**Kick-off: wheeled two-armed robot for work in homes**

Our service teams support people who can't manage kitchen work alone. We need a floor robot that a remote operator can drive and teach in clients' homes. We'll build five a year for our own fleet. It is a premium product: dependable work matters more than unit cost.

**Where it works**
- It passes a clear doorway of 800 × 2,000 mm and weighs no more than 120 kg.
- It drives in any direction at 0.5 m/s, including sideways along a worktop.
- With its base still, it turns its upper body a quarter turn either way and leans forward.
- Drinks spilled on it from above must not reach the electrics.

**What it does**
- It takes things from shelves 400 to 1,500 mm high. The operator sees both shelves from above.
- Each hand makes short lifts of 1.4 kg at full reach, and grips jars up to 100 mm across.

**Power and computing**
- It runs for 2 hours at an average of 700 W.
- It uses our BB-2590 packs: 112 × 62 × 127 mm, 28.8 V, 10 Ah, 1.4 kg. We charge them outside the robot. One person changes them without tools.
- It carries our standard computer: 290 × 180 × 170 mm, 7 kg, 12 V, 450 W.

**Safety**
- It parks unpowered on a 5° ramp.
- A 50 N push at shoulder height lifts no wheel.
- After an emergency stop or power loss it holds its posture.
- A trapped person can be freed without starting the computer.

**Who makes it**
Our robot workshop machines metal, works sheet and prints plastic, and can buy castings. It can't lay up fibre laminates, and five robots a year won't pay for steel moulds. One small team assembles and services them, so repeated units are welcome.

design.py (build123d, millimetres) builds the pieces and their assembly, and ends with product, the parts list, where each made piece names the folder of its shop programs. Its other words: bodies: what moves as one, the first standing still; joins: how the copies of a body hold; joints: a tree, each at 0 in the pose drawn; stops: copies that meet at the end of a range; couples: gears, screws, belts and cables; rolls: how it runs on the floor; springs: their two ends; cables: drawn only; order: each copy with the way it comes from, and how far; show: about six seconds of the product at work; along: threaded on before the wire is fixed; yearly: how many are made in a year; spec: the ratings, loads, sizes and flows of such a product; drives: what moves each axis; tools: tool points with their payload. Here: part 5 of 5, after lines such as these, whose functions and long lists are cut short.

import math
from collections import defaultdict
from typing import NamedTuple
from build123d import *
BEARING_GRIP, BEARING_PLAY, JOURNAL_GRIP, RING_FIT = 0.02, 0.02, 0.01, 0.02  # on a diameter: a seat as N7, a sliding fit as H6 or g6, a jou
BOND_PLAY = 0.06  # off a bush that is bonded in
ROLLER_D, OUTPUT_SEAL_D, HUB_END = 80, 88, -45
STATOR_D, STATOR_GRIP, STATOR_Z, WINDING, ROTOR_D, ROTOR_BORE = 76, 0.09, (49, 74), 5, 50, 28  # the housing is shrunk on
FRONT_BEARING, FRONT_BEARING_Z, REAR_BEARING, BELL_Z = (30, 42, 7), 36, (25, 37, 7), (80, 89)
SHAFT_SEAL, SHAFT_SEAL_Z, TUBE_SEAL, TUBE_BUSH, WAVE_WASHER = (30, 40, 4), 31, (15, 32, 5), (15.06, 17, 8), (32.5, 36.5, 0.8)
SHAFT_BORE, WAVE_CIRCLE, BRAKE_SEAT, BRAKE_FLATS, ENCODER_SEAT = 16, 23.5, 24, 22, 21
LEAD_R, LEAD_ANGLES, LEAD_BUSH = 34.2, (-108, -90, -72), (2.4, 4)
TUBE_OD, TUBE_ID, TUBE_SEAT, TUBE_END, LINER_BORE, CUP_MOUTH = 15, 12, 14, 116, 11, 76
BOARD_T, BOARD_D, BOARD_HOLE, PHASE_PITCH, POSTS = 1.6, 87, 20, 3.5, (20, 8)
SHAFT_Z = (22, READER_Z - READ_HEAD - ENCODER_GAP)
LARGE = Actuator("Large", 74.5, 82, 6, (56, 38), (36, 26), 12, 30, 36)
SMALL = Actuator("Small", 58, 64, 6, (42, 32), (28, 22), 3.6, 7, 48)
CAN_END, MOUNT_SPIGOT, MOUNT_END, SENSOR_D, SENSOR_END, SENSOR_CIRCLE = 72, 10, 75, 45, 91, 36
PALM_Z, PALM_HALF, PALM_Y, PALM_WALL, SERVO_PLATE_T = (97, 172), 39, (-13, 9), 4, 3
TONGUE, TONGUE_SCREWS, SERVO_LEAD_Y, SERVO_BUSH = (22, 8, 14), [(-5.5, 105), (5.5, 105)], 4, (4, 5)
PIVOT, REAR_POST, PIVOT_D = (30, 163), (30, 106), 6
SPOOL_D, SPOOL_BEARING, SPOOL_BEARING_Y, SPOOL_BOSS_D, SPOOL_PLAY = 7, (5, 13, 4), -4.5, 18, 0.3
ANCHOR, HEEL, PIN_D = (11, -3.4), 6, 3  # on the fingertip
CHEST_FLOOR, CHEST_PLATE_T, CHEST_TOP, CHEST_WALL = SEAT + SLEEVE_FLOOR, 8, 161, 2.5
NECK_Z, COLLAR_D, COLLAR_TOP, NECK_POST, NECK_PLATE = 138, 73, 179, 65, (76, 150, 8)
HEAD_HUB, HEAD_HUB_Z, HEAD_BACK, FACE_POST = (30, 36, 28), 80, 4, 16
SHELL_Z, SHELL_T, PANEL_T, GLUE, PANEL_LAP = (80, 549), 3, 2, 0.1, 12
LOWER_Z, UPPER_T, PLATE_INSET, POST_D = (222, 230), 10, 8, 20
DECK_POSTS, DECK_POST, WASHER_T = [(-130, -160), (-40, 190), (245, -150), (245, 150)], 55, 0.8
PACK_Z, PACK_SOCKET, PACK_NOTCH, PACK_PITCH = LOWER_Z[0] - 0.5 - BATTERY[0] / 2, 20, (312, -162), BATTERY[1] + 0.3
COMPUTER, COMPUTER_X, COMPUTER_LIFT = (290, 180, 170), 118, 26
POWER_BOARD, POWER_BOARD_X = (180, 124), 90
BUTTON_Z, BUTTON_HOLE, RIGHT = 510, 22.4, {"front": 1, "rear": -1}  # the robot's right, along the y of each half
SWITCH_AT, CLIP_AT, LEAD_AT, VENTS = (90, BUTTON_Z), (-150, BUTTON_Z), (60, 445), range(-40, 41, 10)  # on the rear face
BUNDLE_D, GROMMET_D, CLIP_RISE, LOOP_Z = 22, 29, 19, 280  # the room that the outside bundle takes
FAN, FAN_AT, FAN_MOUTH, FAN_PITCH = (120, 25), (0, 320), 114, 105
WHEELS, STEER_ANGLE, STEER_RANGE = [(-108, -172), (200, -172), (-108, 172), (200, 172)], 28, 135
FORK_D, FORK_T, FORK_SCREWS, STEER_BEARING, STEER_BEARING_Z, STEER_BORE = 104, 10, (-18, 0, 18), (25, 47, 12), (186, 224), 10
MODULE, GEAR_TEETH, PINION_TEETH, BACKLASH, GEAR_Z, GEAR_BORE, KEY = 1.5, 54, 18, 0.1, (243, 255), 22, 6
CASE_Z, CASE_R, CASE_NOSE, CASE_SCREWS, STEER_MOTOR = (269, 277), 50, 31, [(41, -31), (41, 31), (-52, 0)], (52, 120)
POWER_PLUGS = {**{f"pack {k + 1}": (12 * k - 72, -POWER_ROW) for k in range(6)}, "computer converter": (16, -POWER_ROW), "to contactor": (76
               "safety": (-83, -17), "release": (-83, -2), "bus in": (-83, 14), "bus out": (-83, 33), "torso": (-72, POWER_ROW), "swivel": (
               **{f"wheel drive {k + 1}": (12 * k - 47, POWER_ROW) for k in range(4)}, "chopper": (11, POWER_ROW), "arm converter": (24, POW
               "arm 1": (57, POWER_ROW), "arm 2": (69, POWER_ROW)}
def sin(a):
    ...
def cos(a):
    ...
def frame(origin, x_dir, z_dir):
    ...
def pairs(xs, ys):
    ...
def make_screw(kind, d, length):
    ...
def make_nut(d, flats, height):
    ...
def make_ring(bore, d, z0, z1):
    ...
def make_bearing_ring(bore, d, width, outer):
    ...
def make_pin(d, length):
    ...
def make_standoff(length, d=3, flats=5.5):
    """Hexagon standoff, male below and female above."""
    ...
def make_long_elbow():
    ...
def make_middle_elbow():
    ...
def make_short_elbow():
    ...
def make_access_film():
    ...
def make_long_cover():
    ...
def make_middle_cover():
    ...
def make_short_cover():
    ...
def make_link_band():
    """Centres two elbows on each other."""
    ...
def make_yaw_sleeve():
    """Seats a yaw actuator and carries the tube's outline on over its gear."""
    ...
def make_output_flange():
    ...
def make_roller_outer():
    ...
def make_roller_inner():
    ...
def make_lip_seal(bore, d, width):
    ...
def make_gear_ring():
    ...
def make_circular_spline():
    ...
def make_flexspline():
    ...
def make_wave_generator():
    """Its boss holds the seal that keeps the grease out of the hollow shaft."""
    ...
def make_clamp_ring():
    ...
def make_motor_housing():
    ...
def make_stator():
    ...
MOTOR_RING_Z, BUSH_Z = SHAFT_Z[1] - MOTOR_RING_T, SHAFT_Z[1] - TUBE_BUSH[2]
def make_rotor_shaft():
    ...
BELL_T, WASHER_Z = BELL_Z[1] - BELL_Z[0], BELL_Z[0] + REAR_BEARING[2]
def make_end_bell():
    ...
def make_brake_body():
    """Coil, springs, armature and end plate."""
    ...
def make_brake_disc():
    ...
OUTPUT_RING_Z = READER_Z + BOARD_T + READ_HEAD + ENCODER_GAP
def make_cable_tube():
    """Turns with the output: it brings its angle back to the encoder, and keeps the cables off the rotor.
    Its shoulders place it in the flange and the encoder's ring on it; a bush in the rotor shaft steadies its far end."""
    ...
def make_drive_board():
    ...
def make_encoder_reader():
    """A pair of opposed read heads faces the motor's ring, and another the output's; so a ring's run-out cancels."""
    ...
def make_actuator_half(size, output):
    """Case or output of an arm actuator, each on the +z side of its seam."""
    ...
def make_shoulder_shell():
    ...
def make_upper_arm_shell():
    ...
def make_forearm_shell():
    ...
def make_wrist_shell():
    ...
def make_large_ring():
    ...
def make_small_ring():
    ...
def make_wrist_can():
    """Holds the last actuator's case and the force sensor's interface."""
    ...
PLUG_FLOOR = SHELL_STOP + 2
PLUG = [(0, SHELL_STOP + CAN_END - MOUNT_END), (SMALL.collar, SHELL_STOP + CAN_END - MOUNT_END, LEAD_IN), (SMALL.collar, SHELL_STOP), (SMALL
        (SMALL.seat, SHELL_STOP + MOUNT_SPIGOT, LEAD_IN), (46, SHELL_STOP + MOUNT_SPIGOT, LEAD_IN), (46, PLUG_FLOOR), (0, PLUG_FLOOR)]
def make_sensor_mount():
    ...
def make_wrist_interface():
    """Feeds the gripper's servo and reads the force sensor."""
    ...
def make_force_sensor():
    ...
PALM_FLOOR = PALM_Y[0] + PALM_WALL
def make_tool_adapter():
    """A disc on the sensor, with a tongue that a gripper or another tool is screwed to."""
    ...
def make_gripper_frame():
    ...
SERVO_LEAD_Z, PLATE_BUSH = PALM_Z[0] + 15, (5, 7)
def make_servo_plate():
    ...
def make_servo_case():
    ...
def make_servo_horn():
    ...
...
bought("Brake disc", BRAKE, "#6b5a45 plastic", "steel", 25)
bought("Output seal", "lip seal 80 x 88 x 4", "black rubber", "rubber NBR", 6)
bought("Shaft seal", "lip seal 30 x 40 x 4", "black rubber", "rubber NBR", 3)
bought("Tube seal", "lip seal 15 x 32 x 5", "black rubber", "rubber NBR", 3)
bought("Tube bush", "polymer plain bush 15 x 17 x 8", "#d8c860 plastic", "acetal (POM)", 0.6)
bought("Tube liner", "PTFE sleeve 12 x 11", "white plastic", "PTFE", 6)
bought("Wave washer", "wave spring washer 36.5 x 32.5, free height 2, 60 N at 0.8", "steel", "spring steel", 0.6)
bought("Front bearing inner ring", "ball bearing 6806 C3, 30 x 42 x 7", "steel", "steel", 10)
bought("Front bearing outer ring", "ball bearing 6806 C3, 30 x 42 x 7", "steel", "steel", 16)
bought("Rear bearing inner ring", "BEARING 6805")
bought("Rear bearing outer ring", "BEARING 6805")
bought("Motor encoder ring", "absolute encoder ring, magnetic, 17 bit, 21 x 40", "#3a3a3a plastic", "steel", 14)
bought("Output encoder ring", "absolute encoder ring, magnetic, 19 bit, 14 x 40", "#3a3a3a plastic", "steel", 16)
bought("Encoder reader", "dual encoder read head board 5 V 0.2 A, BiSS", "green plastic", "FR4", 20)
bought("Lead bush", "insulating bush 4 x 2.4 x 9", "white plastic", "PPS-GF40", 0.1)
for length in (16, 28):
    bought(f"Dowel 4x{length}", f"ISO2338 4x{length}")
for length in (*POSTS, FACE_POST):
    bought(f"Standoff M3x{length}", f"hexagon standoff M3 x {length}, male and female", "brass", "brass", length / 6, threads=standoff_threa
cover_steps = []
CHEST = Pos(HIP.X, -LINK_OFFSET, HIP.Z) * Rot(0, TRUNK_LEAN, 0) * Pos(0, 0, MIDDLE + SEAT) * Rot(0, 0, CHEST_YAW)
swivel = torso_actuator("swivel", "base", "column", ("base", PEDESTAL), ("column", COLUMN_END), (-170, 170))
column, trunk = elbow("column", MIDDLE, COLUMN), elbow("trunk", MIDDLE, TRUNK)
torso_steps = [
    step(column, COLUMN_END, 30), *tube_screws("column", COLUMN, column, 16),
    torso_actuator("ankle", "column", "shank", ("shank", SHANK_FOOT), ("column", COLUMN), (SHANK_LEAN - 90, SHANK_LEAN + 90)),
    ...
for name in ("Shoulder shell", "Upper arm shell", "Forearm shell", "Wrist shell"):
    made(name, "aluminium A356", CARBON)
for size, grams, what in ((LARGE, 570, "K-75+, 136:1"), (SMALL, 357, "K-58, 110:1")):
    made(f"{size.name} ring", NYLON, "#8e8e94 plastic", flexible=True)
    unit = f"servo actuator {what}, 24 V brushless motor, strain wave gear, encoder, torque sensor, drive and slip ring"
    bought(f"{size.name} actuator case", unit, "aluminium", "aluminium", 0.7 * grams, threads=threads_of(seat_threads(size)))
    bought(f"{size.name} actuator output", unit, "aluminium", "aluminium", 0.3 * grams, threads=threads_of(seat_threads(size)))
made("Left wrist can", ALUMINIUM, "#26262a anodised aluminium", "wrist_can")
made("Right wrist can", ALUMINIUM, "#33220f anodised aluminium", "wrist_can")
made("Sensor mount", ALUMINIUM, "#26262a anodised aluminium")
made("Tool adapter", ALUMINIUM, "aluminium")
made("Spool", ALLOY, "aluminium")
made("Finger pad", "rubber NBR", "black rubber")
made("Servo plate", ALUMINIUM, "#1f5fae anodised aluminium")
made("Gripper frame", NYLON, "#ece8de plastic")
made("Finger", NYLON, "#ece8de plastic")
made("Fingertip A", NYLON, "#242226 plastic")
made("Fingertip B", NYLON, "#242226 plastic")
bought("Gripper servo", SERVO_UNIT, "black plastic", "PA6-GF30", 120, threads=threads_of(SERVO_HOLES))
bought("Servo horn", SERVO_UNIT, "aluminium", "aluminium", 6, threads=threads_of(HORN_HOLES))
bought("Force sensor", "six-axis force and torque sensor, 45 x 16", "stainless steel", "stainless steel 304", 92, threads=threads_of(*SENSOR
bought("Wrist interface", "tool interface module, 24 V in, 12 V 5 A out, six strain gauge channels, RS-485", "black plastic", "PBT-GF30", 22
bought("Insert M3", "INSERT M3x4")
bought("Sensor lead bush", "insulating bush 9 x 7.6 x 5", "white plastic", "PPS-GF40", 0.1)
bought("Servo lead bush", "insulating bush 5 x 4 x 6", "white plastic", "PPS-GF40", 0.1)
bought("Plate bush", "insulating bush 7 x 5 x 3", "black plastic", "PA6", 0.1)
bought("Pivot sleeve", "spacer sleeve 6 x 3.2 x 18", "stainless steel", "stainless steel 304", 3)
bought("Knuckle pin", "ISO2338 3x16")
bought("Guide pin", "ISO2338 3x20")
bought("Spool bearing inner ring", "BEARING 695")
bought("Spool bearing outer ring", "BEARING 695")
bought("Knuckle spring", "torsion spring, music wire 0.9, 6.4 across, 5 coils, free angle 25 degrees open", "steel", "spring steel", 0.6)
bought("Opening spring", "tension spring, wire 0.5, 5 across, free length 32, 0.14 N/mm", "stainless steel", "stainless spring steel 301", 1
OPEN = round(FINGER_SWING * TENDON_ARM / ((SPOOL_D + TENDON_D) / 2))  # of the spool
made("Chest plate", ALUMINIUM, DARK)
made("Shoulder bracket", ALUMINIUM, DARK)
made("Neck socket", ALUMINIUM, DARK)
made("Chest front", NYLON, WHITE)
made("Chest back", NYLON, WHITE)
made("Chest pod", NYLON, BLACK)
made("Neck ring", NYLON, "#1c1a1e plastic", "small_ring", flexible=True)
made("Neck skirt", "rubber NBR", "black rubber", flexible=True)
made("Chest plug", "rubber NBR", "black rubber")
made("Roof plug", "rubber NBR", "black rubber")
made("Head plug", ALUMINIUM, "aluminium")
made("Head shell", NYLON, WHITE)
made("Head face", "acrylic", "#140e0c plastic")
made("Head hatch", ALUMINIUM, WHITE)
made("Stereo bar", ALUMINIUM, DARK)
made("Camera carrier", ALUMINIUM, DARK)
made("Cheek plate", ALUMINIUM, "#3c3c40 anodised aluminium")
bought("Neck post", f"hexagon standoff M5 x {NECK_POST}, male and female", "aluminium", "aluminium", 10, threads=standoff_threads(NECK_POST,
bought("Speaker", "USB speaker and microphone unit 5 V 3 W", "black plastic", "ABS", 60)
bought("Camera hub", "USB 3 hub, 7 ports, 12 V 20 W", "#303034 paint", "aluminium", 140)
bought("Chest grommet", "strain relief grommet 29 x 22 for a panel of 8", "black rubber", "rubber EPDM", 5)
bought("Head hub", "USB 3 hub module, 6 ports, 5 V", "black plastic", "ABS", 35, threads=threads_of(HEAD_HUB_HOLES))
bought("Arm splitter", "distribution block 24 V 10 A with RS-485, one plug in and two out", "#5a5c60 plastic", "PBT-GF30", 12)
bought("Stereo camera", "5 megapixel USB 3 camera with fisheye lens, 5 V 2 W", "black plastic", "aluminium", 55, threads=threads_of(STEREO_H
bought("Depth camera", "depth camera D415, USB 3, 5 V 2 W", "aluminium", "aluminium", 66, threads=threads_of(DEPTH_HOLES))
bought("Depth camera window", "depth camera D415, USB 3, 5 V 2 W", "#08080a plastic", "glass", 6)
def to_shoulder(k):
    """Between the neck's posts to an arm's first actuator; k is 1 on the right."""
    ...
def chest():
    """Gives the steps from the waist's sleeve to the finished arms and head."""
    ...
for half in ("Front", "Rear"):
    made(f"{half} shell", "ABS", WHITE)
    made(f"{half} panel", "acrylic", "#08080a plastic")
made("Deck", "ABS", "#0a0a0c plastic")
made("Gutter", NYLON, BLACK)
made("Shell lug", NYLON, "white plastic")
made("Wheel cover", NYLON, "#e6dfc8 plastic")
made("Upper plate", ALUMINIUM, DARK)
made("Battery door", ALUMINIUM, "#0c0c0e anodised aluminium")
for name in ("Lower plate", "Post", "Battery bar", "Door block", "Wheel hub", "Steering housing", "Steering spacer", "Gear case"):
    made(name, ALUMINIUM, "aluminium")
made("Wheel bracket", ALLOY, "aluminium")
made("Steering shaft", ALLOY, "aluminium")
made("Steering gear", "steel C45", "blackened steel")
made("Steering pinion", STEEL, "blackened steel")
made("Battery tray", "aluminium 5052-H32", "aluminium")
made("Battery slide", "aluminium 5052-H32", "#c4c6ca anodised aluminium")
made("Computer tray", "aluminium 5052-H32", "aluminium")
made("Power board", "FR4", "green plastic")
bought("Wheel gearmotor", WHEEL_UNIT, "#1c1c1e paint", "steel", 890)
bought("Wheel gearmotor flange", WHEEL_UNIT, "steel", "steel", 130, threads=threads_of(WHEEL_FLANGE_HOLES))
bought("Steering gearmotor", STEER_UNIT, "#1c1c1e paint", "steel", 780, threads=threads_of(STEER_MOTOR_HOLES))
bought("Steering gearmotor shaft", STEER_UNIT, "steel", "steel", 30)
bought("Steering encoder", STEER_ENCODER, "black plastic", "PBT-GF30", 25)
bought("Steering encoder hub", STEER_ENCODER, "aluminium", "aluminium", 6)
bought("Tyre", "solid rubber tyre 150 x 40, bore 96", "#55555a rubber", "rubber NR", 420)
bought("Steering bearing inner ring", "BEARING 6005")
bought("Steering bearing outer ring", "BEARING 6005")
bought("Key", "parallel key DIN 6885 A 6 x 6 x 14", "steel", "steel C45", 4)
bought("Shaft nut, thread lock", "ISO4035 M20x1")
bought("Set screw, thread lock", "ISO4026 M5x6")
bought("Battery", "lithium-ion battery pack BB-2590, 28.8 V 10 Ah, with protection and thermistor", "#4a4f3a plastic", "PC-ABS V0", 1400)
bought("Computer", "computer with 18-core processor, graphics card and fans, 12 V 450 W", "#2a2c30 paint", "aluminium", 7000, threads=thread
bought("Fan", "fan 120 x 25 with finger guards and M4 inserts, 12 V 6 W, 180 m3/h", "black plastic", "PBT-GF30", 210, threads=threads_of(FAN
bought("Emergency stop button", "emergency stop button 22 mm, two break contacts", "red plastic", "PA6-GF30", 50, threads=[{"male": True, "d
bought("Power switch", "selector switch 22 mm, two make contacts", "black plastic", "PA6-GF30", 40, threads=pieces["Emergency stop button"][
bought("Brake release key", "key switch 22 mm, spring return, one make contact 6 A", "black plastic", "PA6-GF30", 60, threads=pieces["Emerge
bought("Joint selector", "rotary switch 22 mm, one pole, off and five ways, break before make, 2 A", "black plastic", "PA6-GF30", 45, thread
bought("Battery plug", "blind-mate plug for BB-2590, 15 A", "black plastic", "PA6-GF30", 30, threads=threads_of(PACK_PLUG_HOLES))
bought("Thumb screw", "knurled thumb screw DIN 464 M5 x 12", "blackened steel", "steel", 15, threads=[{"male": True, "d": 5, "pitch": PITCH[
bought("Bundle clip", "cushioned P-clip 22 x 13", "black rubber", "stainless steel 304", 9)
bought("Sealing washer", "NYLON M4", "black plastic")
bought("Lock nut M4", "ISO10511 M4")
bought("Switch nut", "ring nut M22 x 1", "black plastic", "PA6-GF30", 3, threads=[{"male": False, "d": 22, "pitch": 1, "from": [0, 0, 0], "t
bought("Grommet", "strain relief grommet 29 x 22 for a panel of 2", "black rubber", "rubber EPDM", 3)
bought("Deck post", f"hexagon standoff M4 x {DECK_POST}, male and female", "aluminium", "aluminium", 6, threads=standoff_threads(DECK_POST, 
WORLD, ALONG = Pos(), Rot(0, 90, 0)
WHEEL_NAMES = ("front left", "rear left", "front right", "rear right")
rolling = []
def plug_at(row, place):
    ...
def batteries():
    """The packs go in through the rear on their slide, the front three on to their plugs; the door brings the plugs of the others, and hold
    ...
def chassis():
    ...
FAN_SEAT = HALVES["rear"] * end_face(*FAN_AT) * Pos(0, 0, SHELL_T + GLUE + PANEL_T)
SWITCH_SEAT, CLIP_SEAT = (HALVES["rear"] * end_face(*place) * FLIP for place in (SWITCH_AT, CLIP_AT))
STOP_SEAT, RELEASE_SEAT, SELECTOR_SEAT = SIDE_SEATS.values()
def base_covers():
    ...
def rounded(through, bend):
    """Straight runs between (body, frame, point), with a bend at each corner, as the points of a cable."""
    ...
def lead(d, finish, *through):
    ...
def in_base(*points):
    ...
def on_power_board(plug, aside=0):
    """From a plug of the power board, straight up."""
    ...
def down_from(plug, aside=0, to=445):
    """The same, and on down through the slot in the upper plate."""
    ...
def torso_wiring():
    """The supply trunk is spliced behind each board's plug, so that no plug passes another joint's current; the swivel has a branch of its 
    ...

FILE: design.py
def base_wiring():
    top, roof = UPPER_Z[1], LOWER_Z[1] + COMPUTER_LIFT + COMPUTER[2]
    for k, (x, y) in enumerate(pairs((-1, 1), (-1, 0, 1))):
        (along, across, _), level = point(plug_at(x, y), z=PACK_PLUG[2] / 2), 436 + 4 * (k % 3)
        riser, low = ((along, PACK_NOTCH[1] - 7 * y), 134 - 8 * y) if x > 0 else ((-34, across), 145)  # the loop under the door's plugs lets the door be laid aside
        lead(6, "red rubber", *in_base((along, across, SOCKET_Z - PACK_PLUG[1] / 2), (along, across, low), (*riser, low), (*riser, level)), *down_from(f"pack {k + 1}")[::-1])
    for k, (x, y, _) in enumerate(LOWER_UNITS[0][4]):
        side = math.copysign(1, y)
        lead(6, "red rubber", *down_from(f"wheel drive {k + 1}", to=436), *in_base((x + 60 + 12 * k, side * 112, 436), (x + 4, y, 370), (x + 4, y, LOWER_Z[1] + 80)))
        lead(3, "grey rubber", *in_base((x - 4, y, LOWER_Z[1] + 80), (x - 4, y, 345), (x - 4 + k, side * 112, 418), (x - 4 + k, side * COMPUTER[1] / 2, 418)))
    for k, (x, y, _) in enumerate(LOWER_UNITS[1][4]):
        lead(5, "red rubber", *down_from(f"arm {k + 1}", to=453), *in_base((x + 20, y, 453), (x + 20, y, LOWER_Z[1] + 80)))
        lead(4, "grey rubber", *in_base((x - 30 - 8 * k, y, LOWER_Z[1] + 80), (x - 30 - 8 * k, y, 335), (x - 10 * k - 20, 50, 335), (x - 10 * k - 20, 50, LOWER_Z[1] + 26)))
    lead(4, "grey rubber", *in_base((-100, 70, LOWER_Z[1] + 26), (-100, 70, 310), (COMPUTER_X - COMPUTER[0] / 2, 62, 310)))  # switch
    for plug, end in (("computer converter", (106, -100, top + 24)), ("arm converter", (114, 100, top + 24)), ("24 V in", (132, 100, top + 24)), ("chopper", (198, -72, top + 18))):
        lead(7.5, "red rubber", *on_power_board(plug), *in_base(end))
    contactors = [(x, y) for x, y, _ in UPPER_UNITS[2][4]]
    for (x, y), stud, lane in zip(contactors, ("from contactor", "to contactor"), (3, -3)):  # 10 mm2 on ring lugs; and a lead each for coil and mirror contact
        u, v = POWER_PLUGS[stud]
        lead(7.5, "red rubber", *in_base((u + POWER_BOARD_X, v, top + 20), (x, v, top + 26), (x, y - 27, top + 30)))
        lead(4, "blue rubber", *in_base((-85 + 2 * lane, -60, top + 26), (-80 + 2 * lane, -55 - lane, 518), (-40, lane - 4, 523), (x - 14, lane, 523), (x - 14, y - 27, top + 38)))
    (x0, y), (x1, _) = contactors
    lead(7.5, "red rubber", *in_base((x0, y + 27, top + 30), (x0, y + 52, top + 30), (x1, y + 52, top + 30), (x1, y + 27, top + 30)))
    for x, finish in ((100, "red rubber"), (108, "black rubber")):  # 12 V
        lead(6, finish, *in_base((x, -180, top + 20), (x, -212, top + 20), (x, -212, 412), (x, -COMPUTER[1] / 2, 412)))
    for aside, finish in ((-1.2, "red rubber"), (1.2, "black rubber")):
        lead(1.6, finish, *in_base((COMPUTER_X + COMPUTER[0] / 2, 75 + aside, 350), (280, 75 + aside, 372)), ("base", FAN_SEAT, (aside - 45, -55, FAN[1])))
    lead(5, "blue rubber", *on_power_board("safety"), *in_base((-65, -50, top + 18)))
    lead(3, "grey rubber", *down_from("bus in", to=roof))
    lead(3, "grey rubber", *in_base((-32, -55, top + 12), (-32, -55, top + 32), (11, -72, top + 32), (11, -72, roof)))  # inertial sensor
    lead(4, "yellow rubber", ("base", STOP_SEAT, (0, 0, -36)), *in_base((-54, 150, BUTTON_Z), (-54, -6, 516), (-100, -50, 518), (-104, -54, top + 26)))
    lead(3, "yellow rubber", *in_base((-65, -82, top + 12), (20, -82, top + 12), (20, -82, roof)))  # the relay's instant contact, for the quick stop
    lead(4, "grey rubber", ("base", SWITCH_SEAT, (0, 0, -36)), *in_base((268, -SWITCH_AT[0], BUTTON_Z), (262, -140, 506), (175, -140, top + 24)))  # it enables the 12 V converter, and that the relay
    lead(4, "blue rubber", ("base", SELECTOR_SEAT, (0, 0, -36)), *in_base((92, 190, 519), (-8, 120, 519), (-8, 14, 521)), *on_power_board("release")[::-1])  # the feed, and a core for each joint
    lead(3, "blue rubber", *[("base", seat, (0, y, z)) for seat, y, z in ((RELEASE_SEAT, 0, -36), (RELEASE_SEAT, 0, -54), (SELECTOR_SEAT, 7, -54), (SELECTOR_SEAT, 7, -36))])  # the key lies in that feed
    lead(3, "grey rubber", *in_base((25, -140, top + 20), (-30, -140, top + 20), (-65, -95, top + 18)))


def outside_bundle():
    """Three camera cables and a feed for each arm: from the chest, down behind the torso, through a clip, and in at the base's rear.
    What the torso needs to stand up and turn hangs in a loop beside the base's right side"""
    grommet, clip = HALVES["rear"] * end_face(*LEAD_AT), [("base", CLIP_SEAT, (-CLIP_RISE, y, BUNDLE_D / 2 + 2)) for y in (135, -60)]
    hanging = [("thigh", WORLD, p) for p in ((64, 150, 1307), (129, 178, 1176), (172, 200, 940))] + in_base((184, 200, 747), (220, 218, 618), (248, 284, 548), (226, 298, LOOP_Z), (352, 298, LOOP_Z))
    middle = rounded([*[("chest", CHEST, (*LEAD_HOLE, z)) for z in (PLATE_TOP + 4, CHEST_FLOOR - 36)], *hanging, *clip, *in_base((360, 0, 548), (388, -55, 520)),
                      *[("base", grommet, (0, 0, z)) for z in (-55, 12)]], 200)
    sections, across = [], Vector(way(CHEST, 1, 0, 0))
    for body, _, p, heading in middle:  # the strands keep their places round the bundle's middle
        along = Vector(heading).normalized()
        across = (across - along * across.dot(along)).normalized()
        sections.append((body, frame(p, across, along)))
    in_chest = lambda *points: [("chest", CHEST, p) for p in points]
    for k, d in enumerate((7, 7, 7, 6, 7)):
        x, y = 6.1 * cos(72 * k), 6.1 * sin(72 * k)
        start, (_, side, z) = [("chest", sections[0][1], (x, y, -rise)) for rise in (34 if k in (0, 3, 4) else 50, 0)], point(sections[-1][1], x, y)
        if k in (1, 2):
            chest_end = [(body, where, p, tuple(-v for v in heading)) for body, where, p, heading in to_shoulder(-1)[::-1]] + rounded([*in_chest((16, 8, 101)), *start], 3.5 * d) if k == 1 else \
                rounded([*in_chest((SPLITTER_X - SPLITTER[0] / 2, 0, PLATE_TOP + 9), (4, 0, 64), (2, 44, 86)), *start], 3.5 * d)
            (u, v, _), lane = LOWER_UNITS[1][4][2 - k], 8 * k - 46
            base_end = in_base((270, side, z), (225, lane, 431), (-70, lane, 431), (u + 5, v, 400), (u + 5, v, LOWER_Z[1] + 80))
        else:
            chest_end = rounded([*in_chest((HUB_AT[0] + 1.5 * x, HUB_AT[1] + 17, PLATE_TOP + 14 + 1.5 * y), (HUB_AT[0] + 6 + x, -30, 76 + y)), *start], 3.5 * d)
            base_end = in_base((288, side, z), (COMPUTER_X + COMPUTER[0] / 2, side, z - 32))
        cable(d, *chest_end, *[(body, where, (x, y, 0), (0, 0, 1)) for body, where in sections[1:-1]], *rounded([("base", sections[-1][1], (x, y, 0)), *base_end], 3.5 * d))
    for k in (9, 11, 15, 18, 24):
        cable(2.4, *[(*sections[k], (BUNDLE_D / 2 * cos(a), BUNDLE_D / 2 * sin(a), 0), (-sin(a), cos(a), 0)) for a in range(0, 361, 90)])


torso_wiring()
base_wiring()
outside_bundle()


# ---------------------------------------------------------------- the whole
order += [*chassis(), *torso_steps, *cover_steps, *chest(), *base_covers(), *batteries()]

if __name__ == "__main__":
    def copies(name, piece):
        return [place * piece for place in places[name]]

    assembly = Compound(children=[
        *copies("Long elbow", make_long_elbow()),  # Long elbow
        *copies("Middle elbow", make_middle_elbow()),  # Middle elbow
        *copies("Short elbow", make_short_elbow()),  # Short elbow
        *copies("Long cover", make_long_cover()),  # Long cover
        *copies("Middle cover", make_middle_cover()),  # Middle cover
        *copies("Short cover", make_short_cover()),  # Short cover
        *copies("Access film", make_access_film()),  # Access film
        *copies("Link band", make_link_band()),  # Link band
        *copies("Yaw sleeve", make_yaw_sleeve()),  # Yaw sleeve
        *copies("Output flange", make_output_flange()),  # Output flange
        *copies("Crossed roller outer ring", make_roller_outer()),  # Crossed roller outer ring
        *copies("Crossed roller inner ring", make_roller_inner()),  # Crossed roller inner ring
        *copies("Output seal", make_lip_seal(ROLLER_D, OUTPUT_SEAL_D, 4)),  # Output seal
        *copies("Shaft seal", make_lip_seal(*SHAFT_SEAL)),  # Shaft seal
        *copies("Tube seal", make_lip_seal(*TUBE_SEAL)),  # Tube seal
        *copies("Gear ring", make_gear_ring()),  # Gear ring
        *copies("Circular spline", make_circular_spline()),  # Circular spline
        *copies("Flexspline", make_flexspline()),  # Flexspline
        *copies("Wave generator", make_wave_generator()),  # Wave generator
        *copies("Clamp ring", make_clamp_ring()),  # Clamp ring
        *copies("Motor housing", make_motor_housing()),  # Motor housing
        *copies("Torso stator", make_stator()),  # Torso stator
        *copies("Torso rotor", make_ring(ROTOR_BORE, ROTOR_D, *STATOR_Z)),  # Torso rotor
        *copies("Rotor shaft", make_rotor_shaft()),  # Rotor shaft
        *copies("Front bearing inner ring", make_bearing_ring(*FRONT_BEARING, False)),  # Front bearing inner ring
        *copies("Front bearing outer ring", make_bearing_ring(*FRONT_BEARING, True)),  # Front bearing outer ring
        *copies("Rear bearing inner ring", make_bearing_ring(*REAR_BEARING, False)),  # Rear bearing inner ring
        *copies("Rear bearing outer ring", make_bearing_ring(*REAR_BEARING, True)),  # Rear bearing outer ring
        *copies("End bell", make_end_bell()),  # End bell
        *copies("Wave washer", make_ring(*WAVE_WASHER[:2], WASHER_Z, WASHER_Z + WAVE_WASHER[2])),  # Wave washer
        *copies("Lead bush", make_ring(LEAD_BUSH[0], LEAD_BUSH[1] - BOND_PLAY, 0, BELL_T)),  # Lead bush
        *copies("Brake body", make_brake_body()),  # Brake body
        *copies("Brake disc", make_brake_disc()),  # Brake disc
        *copies("Cable tube", make_cable_tube()),  # Cable tube
        *copies("Tube bush", make_ring(TUBE_BUSH[0], TUBE_BUSH[1] + RING_FIT, BUSH_Z, SHAFT_Z[1])),  # Tube bush
        *copies("Tube liner", make_ring(LINER_BORE, TUBE_ID + 0.08, HUB_END - 1, TUBE_END + 1)),  # Tube liner
        *copies("Motor encoder ring", make_ring(ENCODER_SEAT, 40, MOTOR_RING_Z, SHAFT_Z[1])),  # Motor encoder ring
        *copies("Output encoder ring", make_ring(TUBE_SEAT, 40, OUTPUT_RING_Z, TUBE_END - 1)),  # Output encoder ring
        *copies("Encoder reader", make_encoder_reader()),  # Encoder reader
        *copies("Drive board", make_drive_board()),  # Drive board
        *copies("Standoff M3x20", make_standoff(POSTS[0])),  # Standoff M3x20
        *copies("Standoff M3x8", make_standoff(POSTS[1])),  # Standoff M3x8
        *copies("Standoff M3x16", make_standoff(FACE_POST)),  # Standoff M3x16
        *copies("Dowel 4x16", make_pin(4, 16)),  # Dowel 4x16
        *copies("Dowel 4x28", make_pin(4, 28)),  # Dowel 4x28
        *copies("Shoulder shell", make_shoulder_shell()),  # Shoulder shell
        *copies("Upper arm shell", make_upper_arm_shell()),  # Upper arm shell
        *copies("Forearm shell", make_forearm_shell()),  # Forearm shell
        *copies("Wrist shell", make_wrist_shell()),  # Wrist shell
        *copies("Large ring", make_large_ring()),  # Large ring
        *copies("Small ring", make_small_ring()),  # Small ring
        *copies("Large actuator case", make_actuator_half(LARGE, False)),  # Large actuator case
        *copies("Large actuator output", make_actuator_half(LARGE, True)),  # Large actuator output
        *copies("Small actuator case", make_actuator_half(SMALL, False)),  # Small actuator case
        *copies("Small actuator output", make_actuator_half(SMALL, True)),  # Small actuator output
        *copies("Left wrist can", make_wrist_can()),  # Left wrist can
        *copies("Right wrist can", make_wrist_can()),  # Right wrist can
        *copies("Sensor mount", make_sensor_mount()),  # Sensor mount
        *copies("Wrist interface", make_wrist_interface()),  # Wrist interface
        *copies("Force sensor", make_force_sensor()),  # Force sensor
        *copies("Tool adapter", make_tool_adapter()),  # Tool adapter
        *copies("Gripper frame", make_gripper_frame()),  # Gripper frame
        *copies("Servo plate", make_servo_plate()),  # Servo plate
        *copies("Gripper servo", make_servo_case()),  # Gripper servo
        *copies("Servo horn", make_servo_horn()),  # Servo horn
        *copies("Spool", make_spool()),  # Spool
        *copies("Spool bearing inner ring", make_bearing_ring(*SPOOL_BEARING, False)),  # Spool bearing inner ring
        *copies("Spool bearing outer ring", make_bearing_ring(*SPOOL_BEARING, True)),  # Spool bearing outer ring
        *copies("Finger pad", make_finger_pad()),  # Finger pad
        *copies("Sensor lead bush", make_ring(7.6, 9 - BOND_PLAY, PLUG[0][1], PLUG_FLOOR)),  # Sensor lead bush
        *copies("Servo lead bush", make_ring(SERVO_BUSH[0], SERVO_BUSH[1] - BOND_PLAY, SENSOR_END, PALM_Z[0])),  # Servo lead bush
        *copies("Plate bush", make_ring(PLATE_BUSH[0], PLATE_BUSH[1] - BOND_PLAY, 0, SERVO_PLATE_T)),  # Plate bush
        *copies("Finger", make_finger()),  # Finger
        *copies("Fingertip A", make_fingertip_a()),  # Fingertip A
        *copies("Fingertip B", make_fingertip_b()),  # Fingertip B
        *copies("Pivot sleeve", make_ring(3.2, PIVOT_D, 0, PALM_Y[1] - PALM_FLOOR)),  # Pivot sleeve
        *copies("Knuckle pin", make_pin(PIN_D, 16)),  # Knuckle pin
        *copies("Guide pin", make_pin(PIN_D, 20)),  # Guide pin
        *copies("Knuckle spring", make_knuckle_spring()),  # Knuckle spring
        *copies("Opening spring", make_opening_spring()),  # Opening spring
        *copies("Insert M3", make_ring(3, 4, -4, 0)),  # Insert M3
        *copies("Chest plate", make_chest_plate()),  # Chest plate
        *copies("Shoulder bracket", make_shoulder_bracket()),  # Shoulder bracket

        *copies("Neck socket", make_neck_socket()),  # Neck socket
        *copies("Neck post", make_standoff(NECK_POST, 5, 8)),  # Neck post
        *copies("Chest front", make_chest_front()),  # Chest front
        *copies("Chest back", make_chest_back()),  # Chest back
        *copies("Chest pod", make_chest_pod()),  # Chest pod
        *copies("Speaker", make_block(SPEAKER[2], SPEAKER[1], SPEAKER[0])),  # Speaker
        *copies("Camera hub", make_unit(36, 34, 30)),  # Camera hub
        *copies("Arm splitter", make_splitter()),  # Arm splitter
        *copies("Chest grommet", make_grommet(CHEST_PLATE_T)),  # Chest grommet
        *copies("Head hub", make_head_hub()),  # Head hub
        *copies("Neck ring", make_small_ring()),  # Neck ring
        *copies("Neck skirt", make_neck_skirt()),  # Neck skirt
        *copies("Chest plug", make_chest_plug()),  # Chest plug
        *copies("Roof plug", make_roof_plug()),  # Roof plug
        *copies("Head plug", make_head_plug()),  # Head plug
        *copies("Head shell", make_head_shell()),  # Head shell
        *copies("Head hatch", make_head_hatch()),  # Head hatch
        *copies("Head face", make_head_face()),  # Head face
        *copies("Stereo bar", make_stereo_bar()),  # Stereo bar
        *copies("Stereo camera", make_stereo_camera()),  # Stereo camera
        *copies("Camera carrier", make_camera_carrier()),  # Camera carrier
        *copies("Cheek plate", make_cheek_plate()),  # Cheek plate
        *copies("Depth camera", make_depth_camera()),  # Depth camera
        *copies("Depth camera window", make_depth_glass()),  # Depth camera window
        *copies("Front shell", make_front_shell()),  # Front shell
        *copies("Rear shell", make_rear_shell()),  # Rear shell
        *copies("Front panel", make_front_panel()),  # Front panel
        *copies("Rear panel", make_rear_panel()),  # Rear panel
        *copies("Shell lug", make_shell_lug()),  # Shell lug
        *copies("Deck", make_deck()),  # Deck
        *copies("Gutter", make_gutter()),  # Gutter
        *copies("Sealing washer", make_ring(4.3, 9, 0, WASHER_T)),  # Sealing washer
        *copies("Deck post", make_standoff(DECK_POST, 4, 7)),  # Deck post
        *copies("Grommet", make_grommet(PANEL_T)),  # Grommet
        *copies("Bundle clip", make_bundle_clip()),  # Bundle clip
        *copies("Lock nut M4", make_nut(4, 7, 5)),  # Lock nut M4
        *copies("Emergency stop button", make_stop_button()),  # Emergency stop button
        *copies("Power switch", make_selector_switch()),  # Power switch
        *copies("Brake release key", make_key_switch()),  # Brake release key
        *copies("Joint selector", make_selector_switch()),  # Joint selector
        *copies("Switch nut", make_ring(22, 28, 0, 5)),  # Switch nut
        *copies("Lower plate", make_lower_plate()),  # Lower plate
        *copies("Upper plate", make_upper_plate()),  # Upper plate
        *copies("Post", make_post()),  # Post
        *copies("Battery tray", make_battery_tray()),  # Battery tray
        *copies("Battery slide", make_battery_slide()),  # Battery slide
        *copies("Battery bar", make_battery_bar()),  # Battery bar
        *copies("Battery door", make_battery_door()),  # Battery door
        *copies("Door block", make_door_block()),  # Door block
        *copies("Thumb screw", make_thumb_screw()),  # Thumb screw
        *copies("Battery", make_battery()),  # Battery
        *copies("Battery plug", make_pack_plug()),  # Battery plug
        *copies("Computer tray", make_computer_tray()),  # Computer tray
        *copies("Computer", make_computer()),  # Computer
        *copies("Wheel drive", make_unit(*LOWER_UNITS[0][2])),  # Wheel drive
        *copies("Arm controller", make_unit(*LOWER_UNITS[1][2])),  # Arm controller
        *copies("Network switch", make_unit(*LOWER_UNITS[2][2])),  # Network switch
        *copies("Computer converter", make_unit(*UPPER_UNITS[0][2])),  # Computer converter
        *copies("Arm converter", make_unit(*UPPER_UNITS[1][2])),  # Arm converter
        *copies("Contactor", make_unit(*UPPER_UNITS[2][2])),  # Contactor
        *copies("Braking resistor", make_unit(*UPPER_UNITS[3][2])),  # Braking resistor
        *copies("Safety relay", make_unit(*UPPER_UNITS[4][2])),  # Safety relay
        *copies("Inertial sensor", make_unit(*UPPER_UNITS[5][2])),  # Inertial sensor
        *copies("Fan", make_fan()),  # Fan
        *copies("Power board", make_power_board()),  # Power board
        *copies("Tyre", make_tyre()),  # Tyre
        *copies("Wheel hub", make_wheel_hub()),  # Wheel hub
        *copies("Wheel gearmotor", make_wheel_gearmotor()),  # Wheel gearmotor
        *copies("Wheel gearmotor flange", make_wheel_flange()),  # Wheel gearmotor flange
        *copies("Wheel bracket", make_wheel_bracket()),  # Wheel bracket
        *copies("Wheel cover", make_wheel_cover()),  # Wheel cover
        *copies("Steering shaft", make_steering_shaft()),  # Steering shaft
        *copies("Steering housing", make_steering_housing()),  # Steering housing
        *copies("Steering spacer", make_steering_spacer()),  # Steering spacer
        *copies("Steering bearing inner ring", make_bearing_ring(*STEER_BEARING, False)),  # Steering bearing inner ring
        *copies("Steering bearing outer ring", make_bearing_ring(*STEER_BEARING, True)),  # Steering bearing outer ring
        *copies("Key", make_key()),  # Key
        *copies("Steering gear", make_steering_gear()),  # Steering gear
        *copies("Steering pinion", make_steering_pinion()),  # Steering pinion
        *copies("Shaft nut, thread lock", make_nut(NUT_D, 30, NUT_TOP - GEAR_Z[1])),  # Shaft nut, thread lock
        *copies("Set screw, thread lock", make_ring(0, 5, -6, 0)),  # Set screw, thread lock
        *copies("Gear case", make_gear_case()),  # Gear case
        *copies("Steering gearmotor", make_steering_gearmotor()),  # Steering gearmotor
        *copies("Steering gearmotor shaft", make_steering_motor_shaft()),  # Steering gearmotor shaft
        *copies("Steering encoder", make_steering_encoder()),  # Steering encoder
        *copies("Steering encoder hub", make_ring(15, 22, CASE_Z[1] + 0.5, STEER_END)),  # Steering encoder hub
        *copies("Button screw M3x10, thread lock", make_screw("ISO7380", 3, 10)),  # Button screw M3x10, thread lock
        *copies("Button screw M3x12, thread lock", make_screw("ISO7380", 3, 12)),  # Button screw M3x12, thread lock
        *copies("Button screw M3x25, thread lock", make_screw("ISO7380", 3, 25)),  # Button screw M3x25, thread lock
        *copies("Button screw M3x4, thread lock", make_screw("ISO7380", 3, 4)),  # Button screw M3x4, thread lock
        *copies("Button screw M3x6, nylon patch", make_screw("ISO7380", 3, 6)),  # Button screw M3x6, nylon patch
        *copies("Button screw M3x8, nylon patch", make_screw("ISO7380", 3, 8)),  # Button screw M3x8, nylon patch
        *copies("Button screw M3x8, thread lock", make_screw("ISO7380", 3, 8)),  # Button screw M3x8, thread lock
        *copies("Button screw M4x10, nylon patch", make_screw("ISO7380", 4, 10)),  # Button screw M4x10, nylon patch
        *copies("Button screw M4x10, thread lock", make_screw("ISO7380", 4, 10)),  # Button screw M4x10, thread lock
        *copies("Button screw M4x12, thread lock", make_screw("ISO7380", 4, 12)),  # Button screw M4x12, thread lock
        *copies("Button screw M4x12, with lock nut", make_screw("ISO7380", 4, 12)),  # Button screw M4x12, with lock nut
        *copies("Button screw M4x8, thread lock", make_screw("ISO7380", 4, 8)),  # Button screw M4x8, thread lock
        *copies("Button screw M5x14, thread lock", make_screw("ISO7380", 5, 14)),  # Button screw M5x14, thread lock
        *copies("Cap screw M2.5x16, thread lock", make_screw("ISO4762", 2.5, 16)),  # Cap screw M2.5x16, thread lock
        *copies("Cap screw M2.5x5, thread lock", make_screw("ISO4762", 2.5, 5)),  # Cap screw M2.5x5, thread lock
        *copies("Cap screw M3x10, thread lock", make_screw("ISO4762", 3, 10)),  # Cap screw M3x10, thread lock
        *copies("Cap screw M3x12, thread lock", make_screw("ISO4762", 3, 12)),  # Cap screw M3x12, thread lock
        *copies("Cap screw M3x20, thread lock", make_screw("ISO4762", 3, 20)),  # Cap screw M3x20, thread lock
        *copies("Cap screw M3x6, thread lock", make_screw("ISO4762", 3, 6)),  # Cap screw M3x6, thread lock
        *copies("Cap screw M4x14, thread lock", make_screw("ISO4762", 4, 14)),  # Cap screw M4x14, thread lock
        *copies("Cap screw M4x16, thread lock", make_screw("ISO4762", 4, 16)),  # Cap screw M4x16, thread lock
        *copies("Cap screw M4x55, thread lock", make_screw("ISO4762", 4, 55)),  # Cap screw M4x55, thread lock
        *copies("Cap screw M5x12, thread lock", make_screw("ISO4762", 5, 12)),  # Cap screw M5x12, thread lock
        *copies("Cap screw M5x14, thread lock", make_screw("ISO4762", 5, 14)),  # Cap screw M5x14, thread lock
        *copies("Cap screw M5x16, thread lock", make_screw("ISO4762", 5, 16)),  # Cap screw M5x16, thread lock
        *copies("Cap screw M5x18, thread lock", make_screw("ISO4762", 5, 18)),  # Cap screw M5x18, thread lock
        *copies("Cap screw M5x20, thread lock", make_screw("ISO4762", 5, 20)),  # Cap screw M5x20, thread lock
        *copies("Cap screw M5x30, thread lock", make_screw("ISO4762", 5, 30)),  # Cap screw M5x30, thread lock
        *copies("Cap screw M5x55, thread lock", make_screw("ISO4762", 5, 55)),  # Cap screw M5x55, thread lock
        *copies("Cap screw M5x70, thread lock", make_screw("ISO4762", 5, 70)),  # Cap screw M5x70, thread lock
        *copies("Cap screw M5x75, thread lock", make_screw("ISO4762", 5, 75)),  # Cap screw M5x75, thread lock
        *copies("Cap screw M6x20, thread lock", make_screw("ISO4762", 6, 20)),  # Cap screw M6x20, thread lock
        *copies("Cap screw M8x25, thread lock", make_screw("ISO4762", 8, 25)),  # Cap screw M8x25, thread lock
        *copies("Cap screw M8x40, thread lock", make_screw("ISO4762", 8, 40)),  # Cap screw M8x40, thread lock
        *copies("Countersunk screw M3x10, thread lock", make_screw("ISO10642", 3, 10)),  # Countersunk screw M3x10, thread lock
        *copies("Countersunk screw M3x8, thread lock", make_screw("ISO10642", 3, 8)),  # Countersunk screw M3x8, thread lock
    ])

SHOW = [{"move": {"left grip": OPEN, "right grip": OPEN, "neck pan": -15, "neck tilt": -15}, "seconds": 0.6},
        {"move": {"right grip": 40, "left arm 6": -12, "left arm 7": 15}, "seconds": 0.5},
        {"move": {"roll": 300, "waist": -20, "swivel": -12, "right arm 1": -10, "right arm 2": 15, "right arm 3": 10, "right arm 4": -30, "right arm 5": 15, "right arm 6": -20, "right arm 7": 25,
                  "neck pan": 25, "left arm 7": 60}, "seconds": 1.3},
        {"move": {"ankle": -12, "knee": -26, "hip": -4, "waist": -35, "swivel": 0, "neck tilt": 5, "neck pan": 40,
                  "left arm 1": -35, "left arm 2": -12, "left arm 3": 10, "left arm 4": 25, "left arm 5": 20, "left arm 6": -30, "left arm 7": 90}, "seconds": 1.5},
        {"move": {"left grip": 60, "right grip": OPEN}, "seconds": 0.5},
        {"move": {"ankle": 8, "knee": 36, "hip": 16, "waist": 10, "swivel": 20, "neck tilt": -35, "neck pan": 0, "left arm 1": 0, "left arm 2": 0, "left arm 4": -25, "left arm 6": 0, "right arm 4": 0,
                  **{f"{name} steer": 90 - STEER_ANGLE for name in WHEEL_NAMES}}, "seconds": 1.9}]

product = {
    "name": "Home service robot: wheeled mobile manipulator with a five-axis torso and two arms",
    "yearly": 5,
    "pieces": pieces, "bodies": dict(bodies), "joins": joins, "joints": joints, "stops": stops, "couples": couples, "springs": springs,
    "drives": drives, "tools": tools,
    # Rails
    #   Pack rail, 28.8 V 60 A: six packs, each through its 15 A fuse and an ideal diode on the power board, so that none charges another. It feeds the 12 V converter (25 A),
    #     the safety relay (2 A) and the main fuse. The power switch enables the converter, and the converter's good signal the relay. Packs are charged outside, and change through the rear door.
    #   Drive rail, 28.8 V 45 A: after the 60 A main fuse and two contactors in series, each on its own channel of the safety relay and watched by its mirror contact. The chopper (5 A) takes braking current.
    #     The stop button or the radio stop first has the computer ramp all drives down; 1 s later the contactors drop, and the brakes of torso and wheels close.
    #     The arms' bought actuators have no brakes: they sink against their gearing.
    #     Torso, 40 A: red and black wires of 4 mm2 through the cable tubes to ankle, knee, hip and waist; the controller keeps their sum to 40 A. Swivel, 15 A: wires of 1.5 mm2.
    #       Each drive board runs its motor (17 A peak), its brake (0.3 A) and its two absolute encoders.
    #     Wheels, 4 x 15 A: one two-axis drive a module, with a cable each to the wheel motor and its brake, the steering motor and the steering encoder.
    #   Release rail, 28.8 V 1 A: from the packs through the release key, while it is held turned, and the joint selector to one of five cores of the CAN cable. Each drive board takes the first core
    #     and hands the others on one place up, so that only the chosen joint wakes. With the drive rail off its board opens the brake and shorts the motor while the joint sinks, at about 3 degrees a second;
    #     it can be lifted unhindered. After 5 degrees the brake closes until the key is turned again, which moves the centre of mass 20 mm at most. So a trapped person is freed a joint at a time.
    #   Arm rail, 24 V 16 A: from the arm converter (25 A fuse) through a 10 A fuse to each arm controller. Each has a 7 mm cable of its own (2 x 1.5 mm2 and RS-485) in the outside bundle:
    #     one to the left arm, one through the splitter to the right arm and the neck. Flat cables and slip rings carry it on to the 14 arm and 2 neck actuators and the two wrist interfaces,
    #     each of which reads its force sensor and gives its servo 12 V.
    #   Computer rail, 12 V 50 A: computer, and through it fan, network switch and camera hub. USB from the computer feeds the inertial sensor and, by the outside bundle and the hubs in chest and head, six cameras and the speaker.
    #   CAN, grey: from the computer to the wheel drives, and over the power board to the five drive boards; the last has a terminator plug in its free socket, which isn't drawn
    "cables": cables, "order": order, "show": SHOW,
    "rolls": {"along": [cos(STEER_ANGLE), sin(STEER_ANGLE), 0], "wheels": rolling},
    "spec": {"grams": 100000, "volts": 28.8, "watts": 700, "run_hours": 2},
}
